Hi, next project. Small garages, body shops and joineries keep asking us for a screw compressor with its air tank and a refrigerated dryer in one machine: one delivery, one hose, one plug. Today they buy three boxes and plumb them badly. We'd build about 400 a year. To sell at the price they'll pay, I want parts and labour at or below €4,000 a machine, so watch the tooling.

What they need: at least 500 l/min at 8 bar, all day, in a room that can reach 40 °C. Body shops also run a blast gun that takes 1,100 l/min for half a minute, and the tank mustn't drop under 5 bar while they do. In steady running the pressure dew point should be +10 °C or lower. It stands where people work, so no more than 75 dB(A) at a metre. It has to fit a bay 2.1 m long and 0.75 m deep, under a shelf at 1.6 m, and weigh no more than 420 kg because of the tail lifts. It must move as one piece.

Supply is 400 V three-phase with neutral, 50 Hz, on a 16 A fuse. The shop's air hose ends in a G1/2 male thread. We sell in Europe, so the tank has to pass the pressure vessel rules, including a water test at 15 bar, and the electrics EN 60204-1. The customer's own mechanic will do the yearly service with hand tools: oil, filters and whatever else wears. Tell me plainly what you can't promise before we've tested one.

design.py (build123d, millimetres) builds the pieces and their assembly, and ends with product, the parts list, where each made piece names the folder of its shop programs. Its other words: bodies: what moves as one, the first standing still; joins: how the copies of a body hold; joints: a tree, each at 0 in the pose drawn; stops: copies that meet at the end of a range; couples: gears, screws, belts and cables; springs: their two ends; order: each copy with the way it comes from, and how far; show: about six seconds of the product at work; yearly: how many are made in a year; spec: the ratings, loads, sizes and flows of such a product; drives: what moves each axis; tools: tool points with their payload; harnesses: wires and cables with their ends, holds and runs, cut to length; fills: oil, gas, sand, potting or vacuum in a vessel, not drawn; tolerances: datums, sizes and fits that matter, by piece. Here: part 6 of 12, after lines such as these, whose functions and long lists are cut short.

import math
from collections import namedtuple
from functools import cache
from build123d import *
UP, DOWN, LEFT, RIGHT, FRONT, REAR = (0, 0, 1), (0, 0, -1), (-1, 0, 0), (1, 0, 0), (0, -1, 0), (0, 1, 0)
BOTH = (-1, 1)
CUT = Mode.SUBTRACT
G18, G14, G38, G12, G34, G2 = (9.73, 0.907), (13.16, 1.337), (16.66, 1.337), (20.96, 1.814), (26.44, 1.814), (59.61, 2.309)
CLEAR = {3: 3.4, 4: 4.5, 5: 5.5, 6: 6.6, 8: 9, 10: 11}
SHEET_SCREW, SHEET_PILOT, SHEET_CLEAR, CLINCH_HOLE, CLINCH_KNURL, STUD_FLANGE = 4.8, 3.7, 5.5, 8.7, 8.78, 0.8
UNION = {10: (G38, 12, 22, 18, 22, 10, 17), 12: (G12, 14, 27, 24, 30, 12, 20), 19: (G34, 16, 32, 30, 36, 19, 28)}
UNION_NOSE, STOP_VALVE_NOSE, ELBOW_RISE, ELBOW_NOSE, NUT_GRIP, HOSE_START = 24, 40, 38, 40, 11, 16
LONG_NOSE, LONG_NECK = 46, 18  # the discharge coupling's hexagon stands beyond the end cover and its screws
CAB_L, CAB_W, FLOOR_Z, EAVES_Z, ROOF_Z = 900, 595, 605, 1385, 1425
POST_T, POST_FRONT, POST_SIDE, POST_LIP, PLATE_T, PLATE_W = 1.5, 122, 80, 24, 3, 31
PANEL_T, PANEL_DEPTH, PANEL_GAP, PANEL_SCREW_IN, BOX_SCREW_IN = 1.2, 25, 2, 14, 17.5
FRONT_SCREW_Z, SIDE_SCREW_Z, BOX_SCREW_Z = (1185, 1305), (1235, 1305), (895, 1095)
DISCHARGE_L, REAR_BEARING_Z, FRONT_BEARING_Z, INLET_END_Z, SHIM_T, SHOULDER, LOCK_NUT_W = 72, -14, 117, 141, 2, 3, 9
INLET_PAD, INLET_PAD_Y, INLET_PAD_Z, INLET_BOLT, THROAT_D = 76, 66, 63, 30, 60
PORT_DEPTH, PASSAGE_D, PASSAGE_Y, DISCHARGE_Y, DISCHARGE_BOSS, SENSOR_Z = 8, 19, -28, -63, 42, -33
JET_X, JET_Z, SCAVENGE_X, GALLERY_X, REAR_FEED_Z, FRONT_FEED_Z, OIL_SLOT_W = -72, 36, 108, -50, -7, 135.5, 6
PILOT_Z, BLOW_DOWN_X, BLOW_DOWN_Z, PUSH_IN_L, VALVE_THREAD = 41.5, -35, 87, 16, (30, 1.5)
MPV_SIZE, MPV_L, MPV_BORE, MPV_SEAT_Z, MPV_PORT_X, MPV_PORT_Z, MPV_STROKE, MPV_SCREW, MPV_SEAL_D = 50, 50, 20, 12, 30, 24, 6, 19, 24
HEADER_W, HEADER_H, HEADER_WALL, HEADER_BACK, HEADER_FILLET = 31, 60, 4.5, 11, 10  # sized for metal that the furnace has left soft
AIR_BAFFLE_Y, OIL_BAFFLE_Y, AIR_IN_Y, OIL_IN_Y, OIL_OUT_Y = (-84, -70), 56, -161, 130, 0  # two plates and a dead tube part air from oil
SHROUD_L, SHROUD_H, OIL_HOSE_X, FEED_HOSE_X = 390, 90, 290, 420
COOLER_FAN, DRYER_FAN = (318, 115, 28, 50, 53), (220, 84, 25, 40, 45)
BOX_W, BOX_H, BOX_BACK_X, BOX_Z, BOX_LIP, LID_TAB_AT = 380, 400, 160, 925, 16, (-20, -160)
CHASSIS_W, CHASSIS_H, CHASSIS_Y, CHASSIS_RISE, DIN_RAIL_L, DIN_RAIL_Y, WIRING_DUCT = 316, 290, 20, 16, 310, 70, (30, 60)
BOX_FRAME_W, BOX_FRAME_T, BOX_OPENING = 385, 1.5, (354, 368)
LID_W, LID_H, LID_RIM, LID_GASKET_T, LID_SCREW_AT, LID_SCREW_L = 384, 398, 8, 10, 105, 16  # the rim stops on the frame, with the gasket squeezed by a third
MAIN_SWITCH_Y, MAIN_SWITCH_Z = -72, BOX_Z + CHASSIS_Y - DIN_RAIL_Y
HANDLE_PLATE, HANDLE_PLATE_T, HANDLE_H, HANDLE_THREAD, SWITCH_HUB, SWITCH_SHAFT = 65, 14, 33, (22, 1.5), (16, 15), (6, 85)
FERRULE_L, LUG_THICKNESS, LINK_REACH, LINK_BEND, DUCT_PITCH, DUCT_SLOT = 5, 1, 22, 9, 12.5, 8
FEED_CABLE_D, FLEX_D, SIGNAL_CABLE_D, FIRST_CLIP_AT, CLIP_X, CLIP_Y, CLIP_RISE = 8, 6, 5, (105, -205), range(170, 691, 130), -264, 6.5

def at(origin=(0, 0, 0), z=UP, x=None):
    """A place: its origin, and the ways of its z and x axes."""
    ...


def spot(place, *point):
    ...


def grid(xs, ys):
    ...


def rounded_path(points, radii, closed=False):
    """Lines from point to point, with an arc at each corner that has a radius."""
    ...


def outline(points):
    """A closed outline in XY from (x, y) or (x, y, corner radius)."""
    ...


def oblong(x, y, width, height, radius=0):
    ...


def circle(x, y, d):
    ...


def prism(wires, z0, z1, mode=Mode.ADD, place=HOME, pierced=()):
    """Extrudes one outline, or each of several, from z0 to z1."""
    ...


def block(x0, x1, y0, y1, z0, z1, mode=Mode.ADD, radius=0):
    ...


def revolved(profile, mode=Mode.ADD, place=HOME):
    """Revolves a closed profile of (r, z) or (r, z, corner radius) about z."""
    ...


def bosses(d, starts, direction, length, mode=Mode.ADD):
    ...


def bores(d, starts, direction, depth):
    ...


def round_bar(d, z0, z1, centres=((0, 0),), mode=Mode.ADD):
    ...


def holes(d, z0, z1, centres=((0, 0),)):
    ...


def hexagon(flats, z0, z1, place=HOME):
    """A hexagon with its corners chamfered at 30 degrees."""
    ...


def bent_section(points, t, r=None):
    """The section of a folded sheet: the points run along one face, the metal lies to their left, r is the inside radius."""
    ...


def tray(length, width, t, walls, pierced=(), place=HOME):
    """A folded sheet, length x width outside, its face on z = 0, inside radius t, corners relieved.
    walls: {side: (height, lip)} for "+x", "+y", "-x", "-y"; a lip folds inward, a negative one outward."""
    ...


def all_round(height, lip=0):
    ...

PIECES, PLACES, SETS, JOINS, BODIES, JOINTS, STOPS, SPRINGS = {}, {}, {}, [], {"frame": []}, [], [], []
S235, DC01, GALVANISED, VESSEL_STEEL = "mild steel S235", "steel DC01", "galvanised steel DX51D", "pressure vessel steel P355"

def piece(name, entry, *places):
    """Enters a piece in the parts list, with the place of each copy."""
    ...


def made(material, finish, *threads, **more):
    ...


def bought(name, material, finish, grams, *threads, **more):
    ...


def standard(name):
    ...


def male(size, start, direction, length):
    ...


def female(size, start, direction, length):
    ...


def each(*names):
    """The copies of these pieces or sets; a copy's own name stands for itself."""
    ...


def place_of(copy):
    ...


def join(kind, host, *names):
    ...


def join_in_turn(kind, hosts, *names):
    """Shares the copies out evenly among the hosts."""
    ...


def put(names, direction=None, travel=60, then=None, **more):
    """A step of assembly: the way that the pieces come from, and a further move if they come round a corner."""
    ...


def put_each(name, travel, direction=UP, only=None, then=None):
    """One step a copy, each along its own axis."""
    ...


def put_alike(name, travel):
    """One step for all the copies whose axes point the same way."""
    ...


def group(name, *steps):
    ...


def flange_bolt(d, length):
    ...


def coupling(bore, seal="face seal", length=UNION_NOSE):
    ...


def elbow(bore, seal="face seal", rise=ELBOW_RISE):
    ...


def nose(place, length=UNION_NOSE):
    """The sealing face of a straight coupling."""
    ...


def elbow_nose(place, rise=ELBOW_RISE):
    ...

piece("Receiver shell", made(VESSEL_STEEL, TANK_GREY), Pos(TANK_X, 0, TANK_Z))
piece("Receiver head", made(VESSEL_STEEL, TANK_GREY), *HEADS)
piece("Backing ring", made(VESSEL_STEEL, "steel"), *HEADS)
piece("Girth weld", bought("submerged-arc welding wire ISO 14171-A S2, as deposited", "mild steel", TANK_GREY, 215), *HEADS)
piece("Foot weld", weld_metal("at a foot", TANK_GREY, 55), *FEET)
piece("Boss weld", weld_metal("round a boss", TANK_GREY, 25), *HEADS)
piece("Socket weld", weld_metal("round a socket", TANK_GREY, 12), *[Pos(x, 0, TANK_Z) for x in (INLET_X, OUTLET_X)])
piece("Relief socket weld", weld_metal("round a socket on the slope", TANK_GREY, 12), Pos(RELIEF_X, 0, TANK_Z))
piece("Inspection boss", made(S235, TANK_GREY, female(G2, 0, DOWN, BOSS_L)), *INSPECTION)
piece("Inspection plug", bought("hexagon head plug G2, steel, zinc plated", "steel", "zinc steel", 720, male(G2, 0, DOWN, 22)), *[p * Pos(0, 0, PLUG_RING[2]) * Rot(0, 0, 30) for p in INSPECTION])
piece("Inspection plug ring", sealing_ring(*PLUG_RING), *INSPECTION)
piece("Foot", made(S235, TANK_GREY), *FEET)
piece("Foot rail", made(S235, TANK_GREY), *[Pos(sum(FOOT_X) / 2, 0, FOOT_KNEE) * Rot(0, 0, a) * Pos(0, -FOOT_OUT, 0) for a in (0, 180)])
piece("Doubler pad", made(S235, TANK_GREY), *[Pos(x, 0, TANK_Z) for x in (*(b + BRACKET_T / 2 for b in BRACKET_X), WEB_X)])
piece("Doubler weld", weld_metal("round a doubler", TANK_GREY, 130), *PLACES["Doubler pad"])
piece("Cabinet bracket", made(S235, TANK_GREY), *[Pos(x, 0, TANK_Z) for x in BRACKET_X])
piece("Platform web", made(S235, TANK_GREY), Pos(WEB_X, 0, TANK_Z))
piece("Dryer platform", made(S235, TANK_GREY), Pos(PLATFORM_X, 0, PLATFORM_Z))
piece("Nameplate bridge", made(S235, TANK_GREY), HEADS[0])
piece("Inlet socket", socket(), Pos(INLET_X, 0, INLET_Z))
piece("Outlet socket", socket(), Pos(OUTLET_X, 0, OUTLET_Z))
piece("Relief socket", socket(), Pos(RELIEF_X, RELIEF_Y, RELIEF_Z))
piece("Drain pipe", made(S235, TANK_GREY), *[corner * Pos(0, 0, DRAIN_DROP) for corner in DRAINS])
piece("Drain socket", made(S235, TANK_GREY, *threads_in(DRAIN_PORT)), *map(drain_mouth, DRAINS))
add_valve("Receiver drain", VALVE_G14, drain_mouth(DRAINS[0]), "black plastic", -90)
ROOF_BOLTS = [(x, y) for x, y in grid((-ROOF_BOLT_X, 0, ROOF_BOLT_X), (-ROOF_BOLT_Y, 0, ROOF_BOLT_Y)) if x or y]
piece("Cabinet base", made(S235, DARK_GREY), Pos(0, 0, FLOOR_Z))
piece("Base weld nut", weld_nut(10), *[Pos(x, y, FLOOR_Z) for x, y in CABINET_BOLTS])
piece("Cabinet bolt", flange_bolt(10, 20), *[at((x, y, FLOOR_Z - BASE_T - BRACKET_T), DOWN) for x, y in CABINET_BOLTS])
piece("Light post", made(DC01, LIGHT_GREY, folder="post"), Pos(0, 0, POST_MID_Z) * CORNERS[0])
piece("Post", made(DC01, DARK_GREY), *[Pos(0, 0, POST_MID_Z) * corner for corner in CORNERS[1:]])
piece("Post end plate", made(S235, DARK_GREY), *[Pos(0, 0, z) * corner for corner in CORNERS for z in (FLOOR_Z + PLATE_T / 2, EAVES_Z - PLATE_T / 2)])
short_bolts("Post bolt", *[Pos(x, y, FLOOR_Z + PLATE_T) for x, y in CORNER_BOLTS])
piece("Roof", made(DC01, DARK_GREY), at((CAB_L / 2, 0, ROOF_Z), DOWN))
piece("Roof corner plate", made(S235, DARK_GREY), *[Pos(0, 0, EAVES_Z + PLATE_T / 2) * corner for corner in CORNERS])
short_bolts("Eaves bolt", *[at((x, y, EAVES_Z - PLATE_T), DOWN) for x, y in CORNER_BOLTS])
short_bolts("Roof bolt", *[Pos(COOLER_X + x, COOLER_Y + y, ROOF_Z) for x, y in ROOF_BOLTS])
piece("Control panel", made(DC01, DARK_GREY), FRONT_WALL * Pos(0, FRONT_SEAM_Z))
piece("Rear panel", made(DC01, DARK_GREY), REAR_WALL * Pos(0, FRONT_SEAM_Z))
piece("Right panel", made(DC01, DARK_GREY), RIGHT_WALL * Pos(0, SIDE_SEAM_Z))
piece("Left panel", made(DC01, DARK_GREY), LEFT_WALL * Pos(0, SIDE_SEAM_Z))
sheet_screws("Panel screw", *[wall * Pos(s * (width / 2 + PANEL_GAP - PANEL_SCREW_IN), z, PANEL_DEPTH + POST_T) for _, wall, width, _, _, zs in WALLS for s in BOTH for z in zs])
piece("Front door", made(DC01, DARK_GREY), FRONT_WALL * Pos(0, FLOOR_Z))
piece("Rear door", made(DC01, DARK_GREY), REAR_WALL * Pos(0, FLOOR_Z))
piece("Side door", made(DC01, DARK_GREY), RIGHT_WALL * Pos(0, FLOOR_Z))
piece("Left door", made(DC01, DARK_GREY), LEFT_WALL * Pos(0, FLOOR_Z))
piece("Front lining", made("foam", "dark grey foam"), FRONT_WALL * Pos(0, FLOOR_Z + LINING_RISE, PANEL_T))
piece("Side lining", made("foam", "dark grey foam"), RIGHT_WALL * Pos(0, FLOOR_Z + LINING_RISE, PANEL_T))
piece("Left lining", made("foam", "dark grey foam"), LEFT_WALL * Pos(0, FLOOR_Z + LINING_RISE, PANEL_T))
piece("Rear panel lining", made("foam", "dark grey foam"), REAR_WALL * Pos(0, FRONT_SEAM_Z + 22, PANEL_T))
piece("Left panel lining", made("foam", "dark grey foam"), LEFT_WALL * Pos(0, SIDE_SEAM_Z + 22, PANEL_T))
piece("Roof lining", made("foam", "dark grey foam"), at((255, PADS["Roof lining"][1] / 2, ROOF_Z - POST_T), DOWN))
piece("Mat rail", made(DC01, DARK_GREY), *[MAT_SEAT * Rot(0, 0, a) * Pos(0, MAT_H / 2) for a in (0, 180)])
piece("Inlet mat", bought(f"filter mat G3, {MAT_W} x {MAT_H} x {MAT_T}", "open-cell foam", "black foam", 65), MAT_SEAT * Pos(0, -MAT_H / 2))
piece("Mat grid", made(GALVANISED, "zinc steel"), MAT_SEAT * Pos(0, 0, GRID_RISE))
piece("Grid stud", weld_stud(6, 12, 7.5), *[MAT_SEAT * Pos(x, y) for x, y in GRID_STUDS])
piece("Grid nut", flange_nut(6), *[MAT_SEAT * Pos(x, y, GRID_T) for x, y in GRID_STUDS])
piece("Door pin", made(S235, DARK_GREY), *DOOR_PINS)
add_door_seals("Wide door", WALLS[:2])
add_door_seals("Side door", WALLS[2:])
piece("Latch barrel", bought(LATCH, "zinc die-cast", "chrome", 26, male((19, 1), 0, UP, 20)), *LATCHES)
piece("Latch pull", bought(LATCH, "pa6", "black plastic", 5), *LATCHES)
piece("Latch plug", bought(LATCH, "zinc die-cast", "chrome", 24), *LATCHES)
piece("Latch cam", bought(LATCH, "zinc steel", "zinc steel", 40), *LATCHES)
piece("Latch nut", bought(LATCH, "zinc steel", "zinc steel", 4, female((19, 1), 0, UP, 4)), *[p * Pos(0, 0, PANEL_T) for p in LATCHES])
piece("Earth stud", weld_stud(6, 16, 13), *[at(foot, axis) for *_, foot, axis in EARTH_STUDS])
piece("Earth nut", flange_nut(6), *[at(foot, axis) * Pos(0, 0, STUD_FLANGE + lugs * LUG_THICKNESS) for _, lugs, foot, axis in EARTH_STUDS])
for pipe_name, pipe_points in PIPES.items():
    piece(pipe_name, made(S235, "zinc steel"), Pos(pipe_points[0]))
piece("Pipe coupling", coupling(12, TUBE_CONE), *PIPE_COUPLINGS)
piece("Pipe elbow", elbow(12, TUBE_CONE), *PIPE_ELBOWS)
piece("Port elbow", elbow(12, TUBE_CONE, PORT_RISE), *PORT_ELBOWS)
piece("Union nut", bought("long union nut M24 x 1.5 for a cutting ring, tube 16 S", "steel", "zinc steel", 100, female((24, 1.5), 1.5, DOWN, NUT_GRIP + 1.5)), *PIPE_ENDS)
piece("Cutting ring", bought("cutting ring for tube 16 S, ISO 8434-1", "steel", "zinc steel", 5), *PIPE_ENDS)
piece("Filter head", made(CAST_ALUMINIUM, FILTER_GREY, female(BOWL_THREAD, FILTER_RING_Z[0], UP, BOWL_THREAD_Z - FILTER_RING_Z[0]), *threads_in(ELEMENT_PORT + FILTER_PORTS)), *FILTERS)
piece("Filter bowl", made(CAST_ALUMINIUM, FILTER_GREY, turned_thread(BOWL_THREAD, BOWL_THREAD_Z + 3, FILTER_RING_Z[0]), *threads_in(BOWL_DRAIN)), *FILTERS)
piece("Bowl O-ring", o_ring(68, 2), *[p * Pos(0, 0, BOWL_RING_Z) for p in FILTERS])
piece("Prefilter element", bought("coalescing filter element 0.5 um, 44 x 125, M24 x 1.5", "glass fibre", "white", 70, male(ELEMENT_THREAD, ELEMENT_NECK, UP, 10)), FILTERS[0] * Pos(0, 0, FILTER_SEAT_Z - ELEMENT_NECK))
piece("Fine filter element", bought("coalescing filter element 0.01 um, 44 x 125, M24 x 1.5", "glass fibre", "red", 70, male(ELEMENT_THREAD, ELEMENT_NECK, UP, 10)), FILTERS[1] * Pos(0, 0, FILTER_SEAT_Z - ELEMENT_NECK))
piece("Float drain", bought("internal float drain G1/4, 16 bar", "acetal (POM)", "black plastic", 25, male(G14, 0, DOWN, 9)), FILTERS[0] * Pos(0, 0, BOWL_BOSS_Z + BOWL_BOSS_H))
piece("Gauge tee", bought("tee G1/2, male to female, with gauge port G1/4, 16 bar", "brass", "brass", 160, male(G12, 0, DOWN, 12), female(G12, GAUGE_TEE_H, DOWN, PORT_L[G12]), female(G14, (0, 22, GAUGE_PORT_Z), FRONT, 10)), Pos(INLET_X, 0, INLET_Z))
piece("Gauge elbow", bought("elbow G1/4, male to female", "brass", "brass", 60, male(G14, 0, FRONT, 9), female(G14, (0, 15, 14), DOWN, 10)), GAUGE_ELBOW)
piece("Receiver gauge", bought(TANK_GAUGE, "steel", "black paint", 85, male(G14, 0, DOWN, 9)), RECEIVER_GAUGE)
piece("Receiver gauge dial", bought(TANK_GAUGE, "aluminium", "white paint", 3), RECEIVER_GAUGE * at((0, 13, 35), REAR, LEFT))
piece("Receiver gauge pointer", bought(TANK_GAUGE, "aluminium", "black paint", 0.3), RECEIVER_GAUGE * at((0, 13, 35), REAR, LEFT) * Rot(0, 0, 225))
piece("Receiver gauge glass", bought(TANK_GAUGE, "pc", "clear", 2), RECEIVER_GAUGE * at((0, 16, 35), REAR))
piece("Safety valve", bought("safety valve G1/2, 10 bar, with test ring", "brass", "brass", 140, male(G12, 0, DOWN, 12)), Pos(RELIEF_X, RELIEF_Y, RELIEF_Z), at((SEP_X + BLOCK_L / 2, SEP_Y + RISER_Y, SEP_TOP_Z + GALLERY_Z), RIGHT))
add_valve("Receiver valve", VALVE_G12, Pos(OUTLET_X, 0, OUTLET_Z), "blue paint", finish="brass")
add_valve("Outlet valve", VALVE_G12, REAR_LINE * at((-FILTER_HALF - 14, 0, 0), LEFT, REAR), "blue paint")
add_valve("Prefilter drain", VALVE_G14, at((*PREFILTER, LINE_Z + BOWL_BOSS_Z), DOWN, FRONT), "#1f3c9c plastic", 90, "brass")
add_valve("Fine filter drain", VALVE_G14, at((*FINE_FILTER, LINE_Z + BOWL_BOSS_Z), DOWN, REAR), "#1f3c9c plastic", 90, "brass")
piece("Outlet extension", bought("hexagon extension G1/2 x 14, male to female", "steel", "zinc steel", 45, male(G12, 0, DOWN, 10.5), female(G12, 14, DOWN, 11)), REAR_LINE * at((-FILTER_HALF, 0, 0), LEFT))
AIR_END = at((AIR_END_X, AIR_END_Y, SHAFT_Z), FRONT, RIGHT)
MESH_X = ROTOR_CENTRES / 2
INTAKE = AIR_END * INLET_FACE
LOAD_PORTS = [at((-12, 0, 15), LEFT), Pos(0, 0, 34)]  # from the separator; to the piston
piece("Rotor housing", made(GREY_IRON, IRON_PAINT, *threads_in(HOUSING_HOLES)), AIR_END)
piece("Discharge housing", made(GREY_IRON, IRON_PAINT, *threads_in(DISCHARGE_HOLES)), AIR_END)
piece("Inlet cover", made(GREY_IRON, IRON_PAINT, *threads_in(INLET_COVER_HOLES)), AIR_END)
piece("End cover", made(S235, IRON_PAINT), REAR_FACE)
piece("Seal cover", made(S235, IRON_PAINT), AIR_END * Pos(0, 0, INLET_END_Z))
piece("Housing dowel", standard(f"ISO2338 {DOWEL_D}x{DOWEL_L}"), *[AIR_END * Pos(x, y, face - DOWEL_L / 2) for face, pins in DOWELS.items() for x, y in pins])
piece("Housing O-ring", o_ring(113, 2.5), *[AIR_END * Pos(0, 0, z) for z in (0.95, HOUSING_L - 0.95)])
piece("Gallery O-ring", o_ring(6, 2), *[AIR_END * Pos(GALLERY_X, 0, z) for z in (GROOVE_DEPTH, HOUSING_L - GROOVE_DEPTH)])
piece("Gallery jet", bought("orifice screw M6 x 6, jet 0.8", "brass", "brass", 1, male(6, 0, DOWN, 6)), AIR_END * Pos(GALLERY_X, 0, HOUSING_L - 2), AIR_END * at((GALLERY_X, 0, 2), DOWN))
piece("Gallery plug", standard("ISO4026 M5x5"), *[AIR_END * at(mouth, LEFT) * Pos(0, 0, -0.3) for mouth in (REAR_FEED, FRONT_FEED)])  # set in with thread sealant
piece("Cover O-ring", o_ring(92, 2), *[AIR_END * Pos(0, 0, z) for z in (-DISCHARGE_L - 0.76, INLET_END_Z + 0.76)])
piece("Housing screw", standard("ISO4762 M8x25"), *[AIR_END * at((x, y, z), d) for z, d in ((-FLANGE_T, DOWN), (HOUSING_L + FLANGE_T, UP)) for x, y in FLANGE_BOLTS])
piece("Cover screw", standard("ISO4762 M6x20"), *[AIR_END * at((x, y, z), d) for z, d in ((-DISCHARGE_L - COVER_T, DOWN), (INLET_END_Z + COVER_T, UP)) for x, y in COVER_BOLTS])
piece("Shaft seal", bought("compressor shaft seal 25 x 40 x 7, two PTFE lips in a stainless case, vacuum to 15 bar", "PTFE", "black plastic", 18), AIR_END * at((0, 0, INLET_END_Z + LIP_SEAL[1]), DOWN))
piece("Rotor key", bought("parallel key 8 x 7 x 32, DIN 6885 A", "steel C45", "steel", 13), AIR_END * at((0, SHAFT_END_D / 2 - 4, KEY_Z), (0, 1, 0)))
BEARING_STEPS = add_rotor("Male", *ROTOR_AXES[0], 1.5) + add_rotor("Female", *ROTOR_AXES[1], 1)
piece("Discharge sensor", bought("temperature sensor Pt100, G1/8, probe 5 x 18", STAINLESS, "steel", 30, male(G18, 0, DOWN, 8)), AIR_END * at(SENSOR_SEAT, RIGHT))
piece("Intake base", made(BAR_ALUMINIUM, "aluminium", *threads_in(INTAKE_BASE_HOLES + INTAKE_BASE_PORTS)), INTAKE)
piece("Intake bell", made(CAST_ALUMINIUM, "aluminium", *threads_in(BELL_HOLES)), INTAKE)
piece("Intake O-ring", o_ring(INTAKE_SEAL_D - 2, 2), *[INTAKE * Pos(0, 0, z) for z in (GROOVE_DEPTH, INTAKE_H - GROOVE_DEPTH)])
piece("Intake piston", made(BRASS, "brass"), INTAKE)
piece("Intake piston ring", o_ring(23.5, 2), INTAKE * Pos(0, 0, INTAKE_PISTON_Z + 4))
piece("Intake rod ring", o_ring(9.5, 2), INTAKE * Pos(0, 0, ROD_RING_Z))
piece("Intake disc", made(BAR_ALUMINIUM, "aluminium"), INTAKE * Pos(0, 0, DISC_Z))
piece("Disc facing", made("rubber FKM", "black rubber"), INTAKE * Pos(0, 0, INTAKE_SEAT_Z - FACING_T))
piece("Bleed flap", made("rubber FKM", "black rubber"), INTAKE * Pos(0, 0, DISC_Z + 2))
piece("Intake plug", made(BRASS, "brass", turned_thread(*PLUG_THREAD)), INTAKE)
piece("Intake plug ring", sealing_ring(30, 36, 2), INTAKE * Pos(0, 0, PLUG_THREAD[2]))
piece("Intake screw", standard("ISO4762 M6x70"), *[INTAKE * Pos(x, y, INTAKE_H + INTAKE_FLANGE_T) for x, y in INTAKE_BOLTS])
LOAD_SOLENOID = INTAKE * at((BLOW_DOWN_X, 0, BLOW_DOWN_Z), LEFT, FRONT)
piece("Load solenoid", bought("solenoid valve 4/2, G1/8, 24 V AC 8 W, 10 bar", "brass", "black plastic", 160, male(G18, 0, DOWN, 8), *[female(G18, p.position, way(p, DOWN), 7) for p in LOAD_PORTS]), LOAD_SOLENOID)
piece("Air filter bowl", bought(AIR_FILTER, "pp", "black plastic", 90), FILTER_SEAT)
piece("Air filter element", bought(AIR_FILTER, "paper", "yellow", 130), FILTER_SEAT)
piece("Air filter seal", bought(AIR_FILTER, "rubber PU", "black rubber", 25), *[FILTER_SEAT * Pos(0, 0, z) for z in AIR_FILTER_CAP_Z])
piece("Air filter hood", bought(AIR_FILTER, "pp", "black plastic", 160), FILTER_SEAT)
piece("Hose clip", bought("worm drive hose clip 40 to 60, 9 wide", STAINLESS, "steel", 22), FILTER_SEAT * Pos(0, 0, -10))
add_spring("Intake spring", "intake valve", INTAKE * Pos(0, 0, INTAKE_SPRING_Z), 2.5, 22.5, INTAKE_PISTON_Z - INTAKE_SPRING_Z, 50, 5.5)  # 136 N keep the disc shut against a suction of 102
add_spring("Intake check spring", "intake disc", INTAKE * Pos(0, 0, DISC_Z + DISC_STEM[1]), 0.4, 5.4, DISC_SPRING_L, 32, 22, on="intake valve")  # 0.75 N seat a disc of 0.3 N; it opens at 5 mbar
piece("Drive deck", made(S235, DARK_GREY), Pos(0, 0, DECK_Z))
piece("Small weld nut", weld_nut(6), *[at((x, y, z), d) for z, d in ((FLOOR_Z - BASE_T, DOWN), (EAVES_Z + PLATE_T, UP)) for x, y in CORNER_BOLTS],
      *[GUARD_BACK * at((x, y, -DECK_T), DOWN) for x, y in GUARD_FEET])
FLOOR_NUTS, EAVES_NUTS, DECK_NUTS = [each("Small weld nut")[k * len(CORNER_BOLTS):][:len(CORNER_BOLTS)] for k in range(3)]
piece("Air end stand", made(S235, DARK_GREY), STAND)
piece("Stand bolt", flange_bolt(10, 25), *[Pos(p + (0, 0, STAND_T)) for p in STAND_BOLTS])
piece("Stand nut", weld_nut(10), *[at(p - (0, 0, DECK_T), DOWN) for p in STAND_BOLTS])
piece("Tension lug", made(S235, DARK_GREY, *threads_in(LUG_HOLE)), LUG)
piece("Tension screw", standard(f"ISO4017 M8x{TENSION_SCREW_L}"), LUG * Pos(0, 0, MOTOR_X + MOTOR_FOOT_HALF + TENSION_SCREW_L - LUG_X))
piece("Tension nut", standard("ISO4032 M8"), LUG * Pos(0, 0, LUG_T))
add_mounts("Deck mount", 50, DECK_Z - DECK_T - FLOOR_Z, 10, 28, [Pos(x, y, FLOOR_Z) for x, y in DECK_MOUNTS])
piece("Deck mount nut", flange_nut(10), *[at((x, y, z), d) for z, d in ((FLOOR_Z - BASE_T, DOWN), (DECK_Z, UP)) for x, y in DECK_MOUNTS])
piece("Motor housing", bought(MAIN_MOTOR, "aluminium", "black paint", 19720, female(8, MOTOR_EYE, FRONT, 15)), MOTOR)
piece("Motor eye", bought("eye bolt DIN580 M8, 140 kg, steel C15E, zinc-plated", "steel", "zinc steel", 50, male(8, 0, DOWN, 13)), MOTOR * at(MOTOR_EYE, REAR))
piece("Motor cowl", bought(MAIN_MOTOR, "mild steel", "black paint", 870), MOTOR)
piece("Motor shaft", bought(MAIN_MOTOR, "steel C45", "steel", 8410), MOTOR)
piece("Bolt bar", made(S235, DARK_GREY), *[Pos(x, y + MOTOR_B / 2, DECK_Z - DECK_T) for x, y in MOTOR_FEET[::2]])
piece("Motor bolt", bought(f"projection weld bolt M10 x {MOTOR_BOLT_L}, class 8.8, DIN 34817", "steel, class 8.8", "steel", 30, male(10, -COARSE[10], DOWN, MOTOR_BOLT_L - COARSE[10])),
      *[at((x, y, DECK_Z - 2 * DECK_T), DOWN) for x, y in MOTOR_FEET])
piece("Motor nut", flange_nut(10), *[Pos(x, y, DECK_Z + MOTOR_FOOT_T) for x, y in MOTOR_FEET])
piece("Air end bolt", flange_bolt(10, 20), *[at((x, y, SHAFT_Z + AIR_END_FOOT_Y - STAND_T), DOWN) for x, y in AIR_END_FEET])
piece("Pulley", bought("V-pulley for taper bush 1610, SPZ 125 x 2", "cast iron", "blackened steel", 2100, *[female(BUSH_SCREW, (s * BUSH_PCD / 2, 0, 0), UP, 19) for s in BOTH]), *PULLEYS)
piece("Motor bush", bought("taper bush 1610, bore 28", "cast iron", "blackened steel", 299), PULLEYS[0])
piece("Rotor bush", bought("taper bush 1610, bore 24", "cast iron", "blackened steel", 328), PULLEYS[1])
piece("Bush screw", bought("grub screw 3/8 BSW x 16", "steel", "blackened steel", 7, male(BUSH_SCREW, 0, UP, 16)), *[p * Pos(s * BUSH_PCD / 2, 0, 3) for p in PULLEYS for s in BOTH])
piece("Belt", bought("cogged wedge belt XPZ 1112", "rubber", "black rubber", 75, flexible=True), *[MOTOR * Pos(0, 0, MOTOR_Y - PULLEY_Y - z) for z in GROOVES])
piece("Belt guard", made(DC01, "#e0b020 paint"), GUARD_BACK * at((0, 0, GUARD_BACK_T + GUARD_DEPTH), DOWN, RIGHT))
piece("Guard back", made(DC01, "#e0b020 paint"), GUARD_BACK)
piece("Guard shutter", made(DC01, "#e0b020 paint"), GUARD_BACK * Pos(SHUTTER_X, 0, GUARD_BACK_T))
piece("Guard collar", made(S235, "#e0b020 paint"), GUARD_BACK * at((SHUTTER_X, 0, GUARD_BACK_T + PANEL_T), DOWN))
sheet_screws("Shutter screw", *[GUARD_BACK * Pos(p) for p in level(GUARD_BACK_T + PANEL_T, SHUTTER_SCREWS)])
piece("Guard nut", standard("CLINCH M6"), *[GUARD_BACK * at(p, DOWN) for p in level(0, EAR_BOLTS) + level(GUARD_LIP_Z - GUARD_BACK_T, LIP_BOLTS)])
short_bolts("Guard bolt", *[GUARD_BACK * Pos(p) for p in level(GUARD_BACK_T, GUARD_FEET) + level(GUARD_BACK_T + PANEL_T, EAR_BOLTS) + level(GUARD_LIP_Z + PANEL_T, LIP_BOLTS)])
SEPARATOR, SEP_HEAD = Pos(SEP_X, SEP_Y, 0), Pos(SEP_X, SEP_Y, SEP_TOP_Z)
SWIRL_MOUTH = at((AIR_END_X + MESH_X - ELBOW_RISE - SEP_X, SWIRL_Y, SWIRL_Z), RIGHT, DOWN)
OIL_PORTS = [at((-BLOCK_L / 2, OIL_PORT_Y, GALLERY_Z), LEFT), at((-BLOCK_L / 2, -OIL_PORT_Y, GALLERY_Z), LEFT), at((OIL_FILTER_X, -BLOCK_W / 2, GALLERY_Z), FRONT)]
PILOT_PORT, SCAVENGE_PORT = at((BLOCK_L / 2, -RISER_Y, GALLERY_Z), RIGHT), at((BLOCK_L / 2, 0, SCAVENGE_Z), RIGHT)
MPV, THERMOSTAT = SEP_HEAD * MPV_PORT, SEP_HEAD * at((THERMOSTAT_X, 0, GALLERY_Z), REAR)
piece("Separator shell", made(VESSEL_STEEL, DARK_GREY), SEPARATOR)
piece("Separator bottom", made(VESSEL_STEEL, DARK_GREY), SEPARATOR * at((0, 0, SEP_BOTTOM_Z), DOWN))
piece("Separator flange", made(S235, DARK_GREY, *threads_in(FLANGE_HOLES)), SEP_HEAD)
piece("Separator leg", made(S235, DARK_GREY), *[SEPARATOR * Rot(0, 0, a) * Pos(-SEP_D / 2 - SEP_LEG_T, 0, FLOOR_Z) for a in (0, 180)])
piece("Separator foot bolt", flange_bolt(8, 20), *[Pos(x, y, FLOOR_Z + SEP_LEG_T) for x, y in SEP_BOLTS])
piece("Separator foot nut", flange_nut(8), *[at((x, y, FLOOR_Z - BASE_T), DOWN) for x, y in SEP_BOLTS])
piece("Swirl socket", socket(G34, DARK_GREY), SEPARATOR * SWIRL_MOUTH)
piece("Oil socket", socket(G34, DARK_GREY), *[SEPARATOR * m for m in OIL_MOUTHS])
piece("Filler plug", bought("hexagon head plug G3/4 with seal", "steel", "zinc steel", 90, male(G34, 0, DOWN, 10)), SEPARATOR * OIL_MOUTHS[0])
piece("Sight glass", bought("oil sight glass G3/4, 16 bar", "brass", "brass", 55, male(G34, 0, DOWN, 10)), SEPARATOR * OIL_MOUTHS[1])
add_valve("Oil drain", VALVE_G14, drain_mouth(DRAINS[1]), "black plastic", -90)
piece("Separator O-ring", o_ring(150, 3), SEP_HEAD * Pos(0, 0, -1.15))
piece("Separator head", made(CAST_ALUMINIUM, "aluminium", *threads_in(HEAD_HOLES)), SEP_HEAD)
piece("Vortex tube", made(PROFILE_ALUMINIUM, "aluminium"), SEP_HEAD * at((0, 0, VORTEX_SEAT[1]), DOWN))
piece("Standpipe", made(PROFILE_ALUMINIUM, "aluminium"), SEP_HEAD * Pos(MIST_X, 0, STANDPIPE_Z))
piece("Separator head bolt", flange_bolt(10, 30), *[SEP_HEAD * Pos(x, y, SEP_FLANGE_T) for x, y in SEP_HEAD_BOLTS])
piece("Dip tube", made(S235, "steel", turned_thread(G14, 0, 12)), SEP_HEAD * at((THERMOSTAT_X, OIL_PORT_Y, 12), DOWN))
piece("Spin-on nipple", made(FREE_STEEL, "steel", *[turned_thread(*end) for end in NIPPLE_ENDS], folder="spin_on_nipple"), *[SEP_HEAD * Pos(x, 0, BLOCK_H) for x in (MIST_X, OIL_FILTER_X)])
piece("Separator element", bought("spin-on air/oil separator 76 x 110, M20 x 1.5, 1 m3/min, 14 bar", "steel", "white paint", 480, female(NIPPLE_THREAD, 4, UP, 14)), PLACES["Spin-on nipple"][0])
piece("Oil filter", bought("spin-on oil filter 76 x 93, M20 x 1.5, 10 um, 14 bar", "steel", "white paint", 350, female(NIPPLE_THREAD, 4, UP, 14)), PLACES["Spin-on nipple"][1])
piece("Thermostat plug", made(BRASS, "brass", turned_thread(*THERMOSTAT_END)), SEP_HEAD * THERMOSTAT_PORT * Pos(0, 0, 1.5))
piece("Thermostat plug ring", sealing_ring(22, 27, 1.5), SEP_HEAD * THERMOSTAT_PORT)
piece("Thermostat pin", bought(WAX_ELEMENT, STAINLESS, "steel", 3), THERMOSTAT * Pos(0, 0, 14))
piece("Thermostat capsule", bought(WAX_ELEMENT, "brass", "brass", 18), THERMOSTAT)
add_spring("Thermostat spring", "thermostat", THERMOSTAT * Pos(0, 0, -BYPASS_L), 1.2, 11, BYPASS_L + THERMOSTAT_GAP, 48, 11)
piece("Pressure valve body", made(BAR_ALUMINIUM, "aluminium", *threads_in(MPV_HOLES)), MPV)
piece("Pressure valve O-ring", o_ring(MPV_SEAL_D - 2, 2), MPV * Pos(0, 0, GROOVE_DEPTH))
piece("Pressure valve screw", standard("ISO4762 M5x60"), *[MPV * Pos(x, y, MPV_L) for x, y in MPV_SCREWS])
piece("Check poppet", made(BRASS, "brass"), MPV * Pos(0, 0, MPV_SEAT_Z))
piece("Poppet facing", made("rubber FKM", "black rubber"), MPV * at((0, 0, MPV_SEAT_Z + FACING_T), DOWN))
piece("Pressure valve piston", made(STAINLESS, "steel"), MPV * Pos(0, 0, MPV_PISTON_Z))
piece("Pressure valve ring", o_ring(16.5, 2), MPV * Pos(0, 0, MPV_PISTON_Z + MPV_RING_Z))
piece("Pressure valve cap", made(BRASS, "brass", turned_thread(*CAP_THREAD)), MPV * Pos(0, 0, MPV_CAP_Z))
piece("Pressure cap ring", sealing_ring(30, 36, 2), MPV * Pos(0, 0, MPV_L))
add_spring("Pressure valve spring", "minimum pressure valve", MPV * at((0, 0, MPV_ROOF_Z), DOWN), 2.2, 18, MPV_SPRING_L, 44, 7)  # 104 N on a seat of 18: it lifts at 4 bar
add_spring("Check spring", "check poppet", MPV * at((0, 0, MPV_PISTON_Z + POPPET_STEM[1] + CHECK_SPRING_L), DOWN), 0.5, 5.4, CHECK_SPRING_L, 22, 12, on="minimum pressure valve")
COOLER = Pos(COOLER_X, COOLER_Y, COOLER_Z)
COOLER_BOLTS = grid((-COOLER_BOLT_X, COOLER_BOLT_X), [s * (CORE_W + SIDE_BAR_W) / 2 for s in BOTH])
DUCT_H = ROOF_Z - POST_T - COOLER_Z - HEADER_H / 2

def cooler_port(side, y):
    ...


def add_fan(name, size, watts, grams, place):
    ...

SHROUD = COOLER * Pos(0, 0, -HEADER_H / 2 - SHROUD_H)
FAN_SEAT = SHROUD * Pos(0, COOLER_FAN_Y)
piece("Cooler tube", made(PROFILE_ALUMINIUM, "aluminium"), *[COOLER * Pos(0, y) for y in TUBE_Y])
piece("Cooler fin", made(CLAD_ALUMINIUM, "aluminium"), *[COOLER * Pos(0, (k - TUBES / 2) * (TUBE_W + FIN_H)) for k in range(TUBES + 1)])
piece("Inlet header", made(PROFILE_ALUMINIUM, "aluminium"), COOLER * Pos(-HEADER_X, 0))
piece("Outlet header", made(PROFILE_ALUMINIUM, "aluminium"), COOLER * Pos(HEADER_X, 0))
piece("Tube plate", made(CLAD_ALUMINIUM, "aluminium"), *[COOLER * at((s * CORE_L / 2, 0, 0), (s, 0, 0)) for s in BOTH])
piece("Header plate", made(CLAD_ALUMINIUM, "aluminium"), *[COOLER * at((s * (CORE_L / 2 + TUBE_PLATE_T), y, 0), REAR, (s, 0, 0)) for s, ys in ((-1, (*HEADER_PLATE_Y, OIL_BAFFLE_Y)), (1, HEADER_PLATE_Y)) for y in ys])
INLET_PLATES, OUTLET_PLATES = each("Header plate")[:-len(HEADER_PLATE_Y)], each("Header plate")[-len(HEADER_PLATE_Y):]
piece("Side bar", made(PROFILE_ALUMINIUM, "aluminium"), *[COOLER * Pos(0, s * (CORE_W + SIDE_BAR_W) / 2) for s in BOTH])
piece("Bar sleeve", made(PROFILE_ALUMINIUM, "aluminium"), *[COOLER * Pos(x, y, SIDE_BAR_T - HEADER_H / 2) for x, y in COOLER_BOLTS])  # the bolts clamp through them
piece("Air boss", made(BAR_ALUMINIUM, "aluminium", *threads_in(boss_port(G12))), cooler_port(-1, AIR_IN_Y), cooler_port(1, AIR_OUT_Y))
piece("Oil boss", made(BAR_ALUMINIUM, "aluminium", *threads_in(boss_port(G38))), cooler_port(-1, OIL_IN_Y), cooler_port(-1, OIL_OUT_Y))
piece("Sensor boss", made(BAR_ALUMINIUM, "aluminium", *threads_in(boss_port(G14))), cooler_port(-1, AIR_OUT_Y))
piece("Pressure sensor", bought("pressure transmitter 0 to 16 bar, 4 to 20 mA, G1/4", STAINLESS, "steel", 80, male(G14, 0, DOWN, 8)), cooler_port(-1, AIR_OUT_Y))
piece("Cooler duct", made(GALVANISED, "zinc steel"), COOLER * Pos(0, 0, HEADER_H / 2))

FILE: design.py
piece("Duct nut", standard("CLINCH M6"), *[COOLER * at((x, y, HEADER_H / 2 + DUCT_H - POST_T), DOWN) for x, y in ROOF_BOLTS], *[COOLER * Pos(x, y, HEADER_H / 2 + POST_T) for x, y in COOLER_BOLTS])
piece("Cooler shroud", made(GALVANISED, "zinc steel"), SHROUD)
piece("Cooler bolt", flange_bolt(6, 70), *[COOLER * at((x, y, -HEADER_H / 2 - PANEL_T), DOWN) for x, y in COOLER_BOLTS])

join("braze", "Tube plate-1", "Inlet header", "Cooler tube", "Side bar")
join("braze", "Tube plate-2", "Outlet header", "Cooler tube", "Side bar")
join("braze", "Inlet header", *INLET_PLATES)
join("braze", "Outlet header", *OUTLET_PLATES)
join_in_turn("braze", [*each("Cooler tube"), "Side bar-2"], "Cooler fin")  # each fin is brazed on both sides
join_in_turn("braze", each("Side bar") * 2, "Bar sleeve")
join("weld", "Inlet header", "Air boss-1", "Oil boss", "Sensor boss")  # TIG, after the furnace
join("weld", "Outlet header", "Air boss-2")
join("press", "Cooler duct", "Duct nut")

COOLER_STEPS = [
    *[group(f"side bar {k}", put(f"Side bar-{k}"), put(f"Bar sleeve-{k}", LEFT, 40), put(f"Bar sleeve-{k + 2}", RIGHT, 40)) for k in (1, 2)],
    group("cooler core", put("Tube plate-1"), put("Cooler tube", RIGHT, 20), put("Cooler fin", UP), put("@side bar 1", UP, 70), put("@side bar 2", UP, 70), put("Tube plate-2", RIGHT, 20),
          put(INLET_PLATES, LEFT, 20), put(OUTLET_PLATES, RIGHT, 20), put("Inlet header", LEFT), put("Outlet header", RIGHT)),
    group("cooler", put("@cooler core"), put(["Air boss-1", "Oil boss", "Sensor boss"], LEFT, 20), put("Air boss-2", RIGHT, 20)),
    group("cooler pack", put("Cooler duct"), *put_alike("Duct nut", 10), put("@cooler", DOWN), put("Air elbow-2", LEFT, 20), put("Pressure sensor", LEFT, 20), put("Cooler shroud", DOWN), put("Cooler bolt", DOWN, 100), *add_fan("Cooler fan", COOLER_FAN, 40, 2100, FAN_SEAT)),
    *[group(f"roof corner {k + 1}", put(plate), put(EAVES_NUTS[2 * k:2 * k + 2], UP, 10)) for k, plate in enumerate(each("Roof corner plate"))],
    group("roof", put("Roof"), *[put(f"@roof corner {k}", DOWN, 20) for k in (1, 2, 3, 4)], put("Earth stud-6", DOWN, 20),
          {"put": ["@cooler pack"], "path": [[0, 0, -15], [-40, 40, 0], [0, 0, -60]]}, put("Roof bolt", UP, 20),
          put(["Roof lining", "Earth nut-6"], DOWN)),
]

# ---------------------------------------------------------------- Hoses


@cache
def make_hose_end(bore):
    """Swivel nut and crimped ferrule; the sealing face is z = 0."""
    _, _, _, size, flats, passage, outside = UNION[bore]
    with BuildPart() as end:
        hexagon(flats, -NUT_GRIP, 7)
        revolved([(0, 7), (outside / 2 - 1, 7), (outside / 2 - 1, 12), (outside / 2 + 2, 12), (outside / 2 + 2, 42), (0, 42)])
        holes(size, -NUT_GRIP, 0)
        holes(passage, 0, HOSE_START)
        holes(outside, HOSE_START, 42)
    return end.part


def make_pilot_fitting():
    with BuildPart() as fitting:
        round_bar(G18[0], -6, PUSH_IN_L)
        hexagon(13, 0, PUSH_IN_L - 4)
        holes(4, -6, 0)
        holes(6, 0, PUSH_IN_L)
    return fitting.part


def make_scavenge_valve():
    with BuildPart() as valve:
        round_bar(G18[0], -6, 2 * PUSH_IN_L)
        hexagon(14, 0, 2 * PUSH_IN_L - 4)
        holes(4, -6, PUSH_IN_L - 2)
        holes(0.8, 0, PUSH_IN_L)
        holes(6, PUSH_IN_L, 2 * PUSH_IN_L)
    return valve.part


piece("Discharge coupling", coupling(19, length=LONG_NOSE), AIR_END * at((MESH_X, DISCHARGE_Y, -DISCHARGE_L), DOWN))
piece("Swirl elbow", elbow(19), SEPARATOR * SWIRL_MOUTH)
piece("Air elbow", elbow(12), at(spot(MPV, MPV_PORT_X, 0, MPV_PORT_Z), UP, LEFT), cooler_port(-1, AIR_IN_Y))
piece("Oil coupling", coupling(10), *[SEP_HEAD * p for p in OIL_PORTS], *PLACES["Oil boss"])

# At rest it holds back the cooler's oil, whose head is 0.05 bar; the rotors' suction opens it at the start
piece("Oil stop valve", bought("stud non-return valve M18 x 1.5 to G3/8, flow toward the stud, opens at 0.2 bar, FKM seat", "steel", "zinc steel", 95,
                               male(G38, 0, DOWN, UNION[10][1]), male((UNION[10][3], 1.5), STOP_VALVE_NOSE, DOWN, 13)), AIR_END * at((JET_X, 0, JET_Z), LEFT))
PUSH_IN = bought("straight push-in stud G1/8 for tube 6, nickel plated", "brass", "nickel", 9, male(G18, 0, DOWN, 6))
piece("Pilot fitting", PUSH_IN, SEP_HEAD * PILOT_PORT,
      *[LOAD_SOLENOID * p for p in LOAD_PORTS], INTAKE * at((-INLET_PAD / 2, 0, PILOT_Z), LEFT), AIR_END * at((SCAVENGE_X, 0, JET_Z), RIGHT))
piece("Scavenge valve", bought("scavenge non-return valve G1/8 with strainer and orifice 0.8, for tube 6", "brass", "brass", 28, male(G18, 0, DOWN, 6)), SEP_HEAD * SCAVENGE_PORT)
HOSES = {}


def add_hose(name, bore, radius, start, end, corners, then=None):
    """A crimped hose assembly between two sealing faces; corners(a, b) gives its way between them."""
    points = [spot(start, 0, 0, HOSE_START), *corners(start.position, end.position), spot(end, 0, 0, HOSE_START)]
    length = sum(e.length for e in rounded_path(points, [0, *[radius] * (len(points) - 2), 0])) + 2 * HOSE_START
    unit = f"hose assembly DN{bore} x {round(length, -1):.0f}, HNBR with textile braid, for hot oil and compressed air to 150 C, 25 bar, swivel nuts M{UNION[bore][3]} x 1.5"
    HOSES[name] = points, UNION[bore][6], bore, radius
    piece(name, bought(unit, "rubber HNBR", "black rubber", round(0.03 * bore * length), flexible=True), Pos(points[0]))
    piece(f"{name} end", bought(unit, "steel", "zinc steel", 8 * bore, female((UNION[bore][3], 1.5), 0, DOWN, NUT_GRIP)), start, end)
    join("crimp", name, f"{name} end")
    return [*put_each(f"{name} end", 20, only=(1,)), *put_each(f"{name} end", 20, only=(2,), then=then), put(name, in_place="threaded")]  # it comes with both ends crimped on, and is bent into place


OIL_NOSES, AIR_NOSES = [nose(p) for p in PLACES["Oil coupling"]], [elbow_nose(p) for p in PLACES["Air elbow"]]
HOSE_STEPS = [
    put(["Pilot fitting-1", "Scavenge valve"], RIGHT, 20), *put_each("Discharge coupling", 20), *put_each("Swirl elbow", 20), *put_each("Oil coupling", 20), put("Oil stop valve", LEFT, 110, (0, 0, 150)),
    *add_hose("Discharge hose", 19, 110, nose(PLACES["Discharge coupling"][0], LONG_NOSE), elbow_nose(PLACES["Swirl elbow"][0]), lambda a, b: [(a.X, b.Y, a.Z)]),
    *add_hose("Air hose", 12, 80, *AIR_NOSES, lambda a, b: [(b.X, a.Y, a.Z), (b.X, b.Y, a.Z)]),
    *add_hose("Hot oil hose", 10, 60, OIL_NOSES[0], OIL_NOSES[3], lambda a, b: [(OIL_HOSE_X, a.Y, a.Z), (OIL_HOSE_X, b.Y, b.Z)]),
    *add_hose("Cool oil hose", 10, 60, OIL_NOSES[1], OIL_NOSES[4], lambda a, b: [(OIL_HOSE_X, a.Y, a.Z), (OIL_HOSE_X, b.Y, b.Z)]),
    *add_hose("Feed hose", 10, 60, OIL_NOSES[2], nose(place_of("Oil stop valve-1"), STOP_VALVE_NOSE), lambda a, b: [(a.X, b.Y, a.Z), (FEED_HOSE_X, b.Y, b.Z)], then=(-80, 0, 150)),
]


# ---------------------------------------------------------------- Electric box

BOX = at((BOX_BACK_X, 0, BOX_Z), LEFT, FRONT)
BOX_DEPTH = BOX_BACK_X - PANEL_DEPTH - POST_T
BOX_SCREWS = grid([s * (CAB_W / 2 - POST_SIDE - BOX_SCREW_IN) for s in BOTH], [z - BOX_Z for z in BOX_SCREW_Z])
LID_SCREWS = grid([s * (BOX_OPENING[0] / 2 + 6) for s in BOTH], (-LID_SCREW_AT, LID_SCREW_AT)) + grid((-LID_SCREW_AT, LID_SCREW_AT), [s * (BOX_OPENING[1] / 2 + 6) for s in BOTH])
LID = BOX * Pos(0, 0, BOX_DEPTH + BOX_FRAME_T + LID_RIM)
HANDLE_AT = -MAIN_SWITCH_Y, MAIN_SWITCH_Z - BOX_Z
CHASSIS = BOX * Pos(0, CHASSIS_Y, PANEL_T + CHASSIS_RISE)
CHASSIS_SCREWS = grid([s * (CHASSIS_W / 2 + 10) for s in BOTH], (-110, 110))
RAILS = [CHASSIS * Pos(0, s * DIN_RAIL_Y) for s in (1, -1)]
CT_AT, CT_SCREWS, CT_PITCH, CT_HOLE_Z = (-120, 134), (42, 56), 17.8, 39


def rail_screws(length):
    return [(s * (length / 2 - 8), 0) for s in BOTH]


@cache
def make_electric_box():
    with BuildPart() as box:
        tray(BOX_W, BOX_H, PANEL_T, {**all_round(BOX_DEPTH, BOX_LIP), "+x": (BOX_DEPTH, -POST_LIP), "-x": (BOX_DEPTH, -POST_LIP)}, [circle(x, y + CHASSIS_Y, SHEET_PILOT) for x, y in CHASSIS_SCREWS])
        holes(SHEET_PILOT, BOX_DEPTH - PANEL_T, BOX_DEPTH, BOX_SCREWS)
        holes(CLEAR[6], BOX_DEPTH - PANEL_T, BOX_DEPTH, LID_SCREWS[4:])
        for size, seats in BOX_GLANDS.items():
            for seat in seats:
                prism(circle(0, 0, size + 0.5), -PANEL_T, 0, CUT, seat)
    return box.part


def make_box_weld():
    """It closes one of the box's corners from the back to the frame; its origin is on that corner."""
    bend = 2 * PANEL_T
    with BuildPart() as bead:
        prism(outline([(-bend, -bend), (0, -bend), (0, 0, PANEL_T), (-bend, 0)]), 0, BOX_DEPTH)
        add(Pos(-BOX_W / 2, -BOX_H / 2) * make_electric_box(), mode=CUT)
    return bead.part


def make_box_frame():
    """Welded all round on the box's mouth, it gives the gasket one flat seat."""
    with BuildPart() as frame:
        prism(oblong(0, 0, BOX_FRAME_W, BOX_H, 1), 0, BOX_FRAME_T, pierced=[oblong(0, 0, *BOX_OPENING, 4)])
        holes(SHEET_PILOT, 0, BOX_FRAME_T, LID_SCREWS)
    return frame.part


def make_box_lid():
    """Its face is z = 0."""
    x, y = HANDLE_AT
    with BuildPart() as lid:
        tray(LID_W, LID_H, PANEL_T, all_round(LID_RIM), place=at(z=DOWN))
        holes(SHEET_CLEAR, -PANEL_T, 0, LID_SCREWS)
        holes(22.3, -PANEL_T, 0, [HANDLE_AT])  # IEC 60947-5-1 hole with its notch
        block(x - 1.6, x + 1.6, y, y + 13, -PANEL_T, 0, CUT)
    return lid.part


def make_lid_gasket():
    with BuildPart() as gasket:
        prism(oblong(0, 0, LID_W - 4 * PANEL_T, LID_H - 4 * PANEL_T, 2), 0, LID_GASKET_T, pierced=[oblong(0, 0, *BOX_OPENING, 4)])
        holes(5, 0, LID_GASKET_T, LID_SCREWS)
    return gasket.part


def make_switch_shaft():
    """The main switch's hub, with the square shaft that reaches the lid."""
    with BuildPart() as shaft:
        round_bar(SWITCH_HUB[0], 0, SWITCH_HUB[1])
        prism(oblong(0, 0, SWITCH_SHAFT[0], SWITCH_SHAFT[0]), 0, SWITCH_SHAFT[1])
        chamfer(shaft.edges().group_by(Axis.Z)[-1], 1.5)
    return shaft.part


def make_handle_plate():
    """The lid's face is z = 0."""
    with BuildPart() as plate:
        prism(oblong(0, 0, HANDLE_PLATE, HANDLE_PLATE, 5), 0, HANDLE_PLATE_T)
        chamfer(plate.edges().group_by(Axis.Z)[-1], 2)
        round_bar(HANDLE_THREAD[0], -10, 0)
        block(-1.5, 1.5, 0, 12.8, -1, 0)  # key
        holes(SWITCH_HUB[0] + 0.1, -10, HANDLE_PLATE_T)
    return plate.part


def make_switch_handle():
    """It lies level at off. Its funnel finds the shaft as the lid goes on, and lets it go only at off."""
    r, square = SWITCH_HUB[0] / 2, SWITCH_SHAFT[0] + 0.1
    with BuildPart() as handle:
        revolved([(0, -6), (r - 1, -13), (r, -13), (r, HANDLE_PLATE_T), (23, HANDLE_PLATE_T), (22, HANDLE_PLATE_T + 4), (0, HANDLE_PLATE_T + 4)])
        prism(oblong(0, 0, HANDLE_PLATE - 7, 13, 5), HANDLE_PLATE_T + 1, HANDLE_H)
        fillet(handle.edges().group_by(Axis.Z)[-1], 1.5)
        prism(oblong(0, 0, square, square), -13, 11, CUT)
        bores(8, [(16, -r, HANDLE_H - 7.5)], REAR, 2 * r)  # a padlock here locks it at off
    return handle.part


def make_mounting_plate():
    pilots = [(x, s * DIN_RAIL_Y) for x, _ in rail_screws(DIN_RAIL_L) for s in BOTH] + rail_screws(DIN_RAIL_L) + [(CT_AT[0] + x, CT_AT[1]) for x in CT_SCREWS]
    with BuildPart() as plate:
        tray(CHASSIS_W, CHASSIS_H, POST_T, {"+x": (CHASSIS_RISE, -18), "-x": (CHASSIS_RISE, -18)}, place=at(z=DOWN))
        holes(SHEET_PILOT, -POST_T, 0, pilots)
        holes(SHEET_CLEAR, -CHASSIS_RISE, 0, CHASSIS_SCREWS)
    return plate.part


def make_din_rail(length):
    """EN 60715 top-hat rail 35 x 7.5."""
    side = [(13.5, 0), (13.5, 6.5), (17.5, 6.5)]
    with BuildPart() as rail:
        prism(bent_section([(-y, z) for y, z in side[::-1]] + side, 1, 0.8), -length / 2, length / 2, place=Plane.YZ.location)
        holes(SHEET_CLEAR, 0, 1, rail_screws(length))
    return rail.part


def wire_entries(name):
    """The places (x, z) of a device's entries, above and below alike."""
    width, _, depth, poles = DEVICES[name][3]
    return [((k + 0.5) * width / poles - width / 2, depth / 2) for k in range(poles)] + [COIL_ENTRY] * ("contactor" in name.lower())


def make_rail_device(name):
    """A case that clips on the rail, with a wire entry and its sunk screw for each pole above and below."""
    width, height, depth, poles = DEVICES[name][3]
    shoulder, nose, screw = 0.7 * depth, min(22.5, height / 2 - 10), min(7, width / poles - 1.5)
    screws = grid([x for x, _ in wire_entries(name)[:poles]], [s * (height / 2 - 5) for s in BOTH])
    profile = [(17.55, 5.4), (17.55, 4.4), (17, 4.4), (17.6, 0), (height / 2, 0), (height / 2, shoulder), (nose, shoulder), (nose, depth)]
    with BuildPart() as case:
        prism(outline(profile + [(-y, z) for y, z in profile[::-1]]), -width / 2, width / 2, place=Plane.YZ.location)
        for s in BOTH:
            bores(min(6, width / poles - 2), [(x, s * height / 2, z) for x, z in wire_entries(name)], (0, -s, 0), 8)
        holes(screw, shoulder - 2, shoulder, screws)
        prism([oblong(x, y, 1, screw - 1) for x, y in screws], shoulder - 3, shoulder, CUT)
        if "breaker" in name:
            prism(outline([(-3, depth), (5, depth), (10, depth + 6, 1), (6, depth + 8, 1)]), 3 - width / 2, width / 2 - 3, place=Plane.YZ.location)  # lever
        if name == "Main switch":
            round_bar(30, depth, depth + 4)
            holes(SWITCH_HUB[0] + 0.1, depth + 4 - SWITCH_HUB[1], depth + 4)
        if name == "Contactor":
            prism(oblong(0, 0, *CARRIER[:2]), depth - CARRIER[2], depth, CUT)
        if name == "Overload relay":
            round_bar(9, depth, depth + 3, grid((-12, 0, 12), [0]))  # dial, stop and reset
    return case.part


def make_contact_carrier():
    """It shows in the contactor's face."""
    with BuildPart() as carrier:
        prism(oblong(0, 0, *CARRIER[:2]), -CARRIER[2], -2)
        prism([oblong(s * 4, 0, 5, 8) for s in BOTH], -2, 2)
    return carrier.part


def make_wiring_duct():
    """Its fingers are broken out where wires enter."""
    width, height = WIRING_DUCT
    with BuildPart() as duct:
        prism(oblong(0, height / 2, width, height), -DIN_RAIL_L / 2, DIN_RAIL_L / 2, place=Plane.YZ.location)
        block(-DIN_RAIL_L, DIN_RAIL_L, 1.5 - width / 2, width / 2 - 1.5, 1.5, height, CUT)
        prism([oblong(DUCT_PITCH * k, 0, DUCT_SLOT, 2 * width) for k in range(-11, 13)], 10, height, CUT)
        prism([oblong(0, s * width / 2, 2 * DIN_RAIL_L, 1.2) for s in BOTH], height - 5.2, height - 2.9, CUT)
        fingers = grid([DUCT_PITCH * (k + 0.5) for k in range(-11, 12)], (-width / 2, width / 2))
        prism([oblong(x, y, DUCT_SLOT, 6) for x, y in fingers if any(abs(p.X - x) < 4.5 and p.Y * y > 0 for p in DUCT_ENTRIES)], 10, height, CUT)
        holes(SHEET_CLEAR, 0, 2, rail_screws(DIN_RAIL_L))
    return duct.part


def make_duct_cover():
    """Its barbs catch in the grooves of the duct's fingers."""
    half = WIRING_DUCT[0] / 2
    side = [(half, 0), (half, -3), (half - 0.5, -3), (half, -5), (half + 1.2, -5), (half + 1.2, 1.2, 1)]
    with BuildPart() as cover:
        prism(outline(side + [(-y, *rest) for y, *rest in side[::-1]]), -DIN_RAIL_L / 2, DIN_RAIL_L / 2, place=Plane.YZ.location)
    return cover.part


def make_current_transformer():
    """Its windows lie in line with the motor breaker's poles."""
    with BuildPart() as case:
        block(-31, CT_SCREWS[1] + 8, -9, 9, 0, 3, radius=3)
        block(-31, 31, -9, 9, 0, CT_HOLE_Z + 14, radius=3)
        bores(10, [(CT_PITCH * k, -9, CT_HOLE_Z) for k in (-1, 0, 1)], REAR, 18)
        holes(SHEET_CLEAR, 0, 3, [(x, 0) for x in CT_SCREWS])
    return case.part


def make_tie_mount():
    with BuildPart() as mount:
        prism(oblong(0, 0, 19, 19, 2), 0, 1.5)
        block(-5, 5, -3, 3, 0, 4.5)
        block(-2.5, 2.5, -3, 3, 1.5, 3.3, CUT)
    return mount.part


def make_cable_clip():
    with BuildPart() as clip:
        block(-15, 15, -6, 6, -CLIP_RISE, 2 - CLIP_RISE)
        bosses(FEED_CABLE_D + 3, [(-6, 0, 0)], RIGHT, 12)
        bores(FEED_CABLE_D, [(-6, 0, 0)], RIGHT, 12)
    return clip.part


TERMINAL, COIL_ENTRY, CARRIER = (6.2, 47.7, 42, 1), (0, 18), (38, 10, 6)
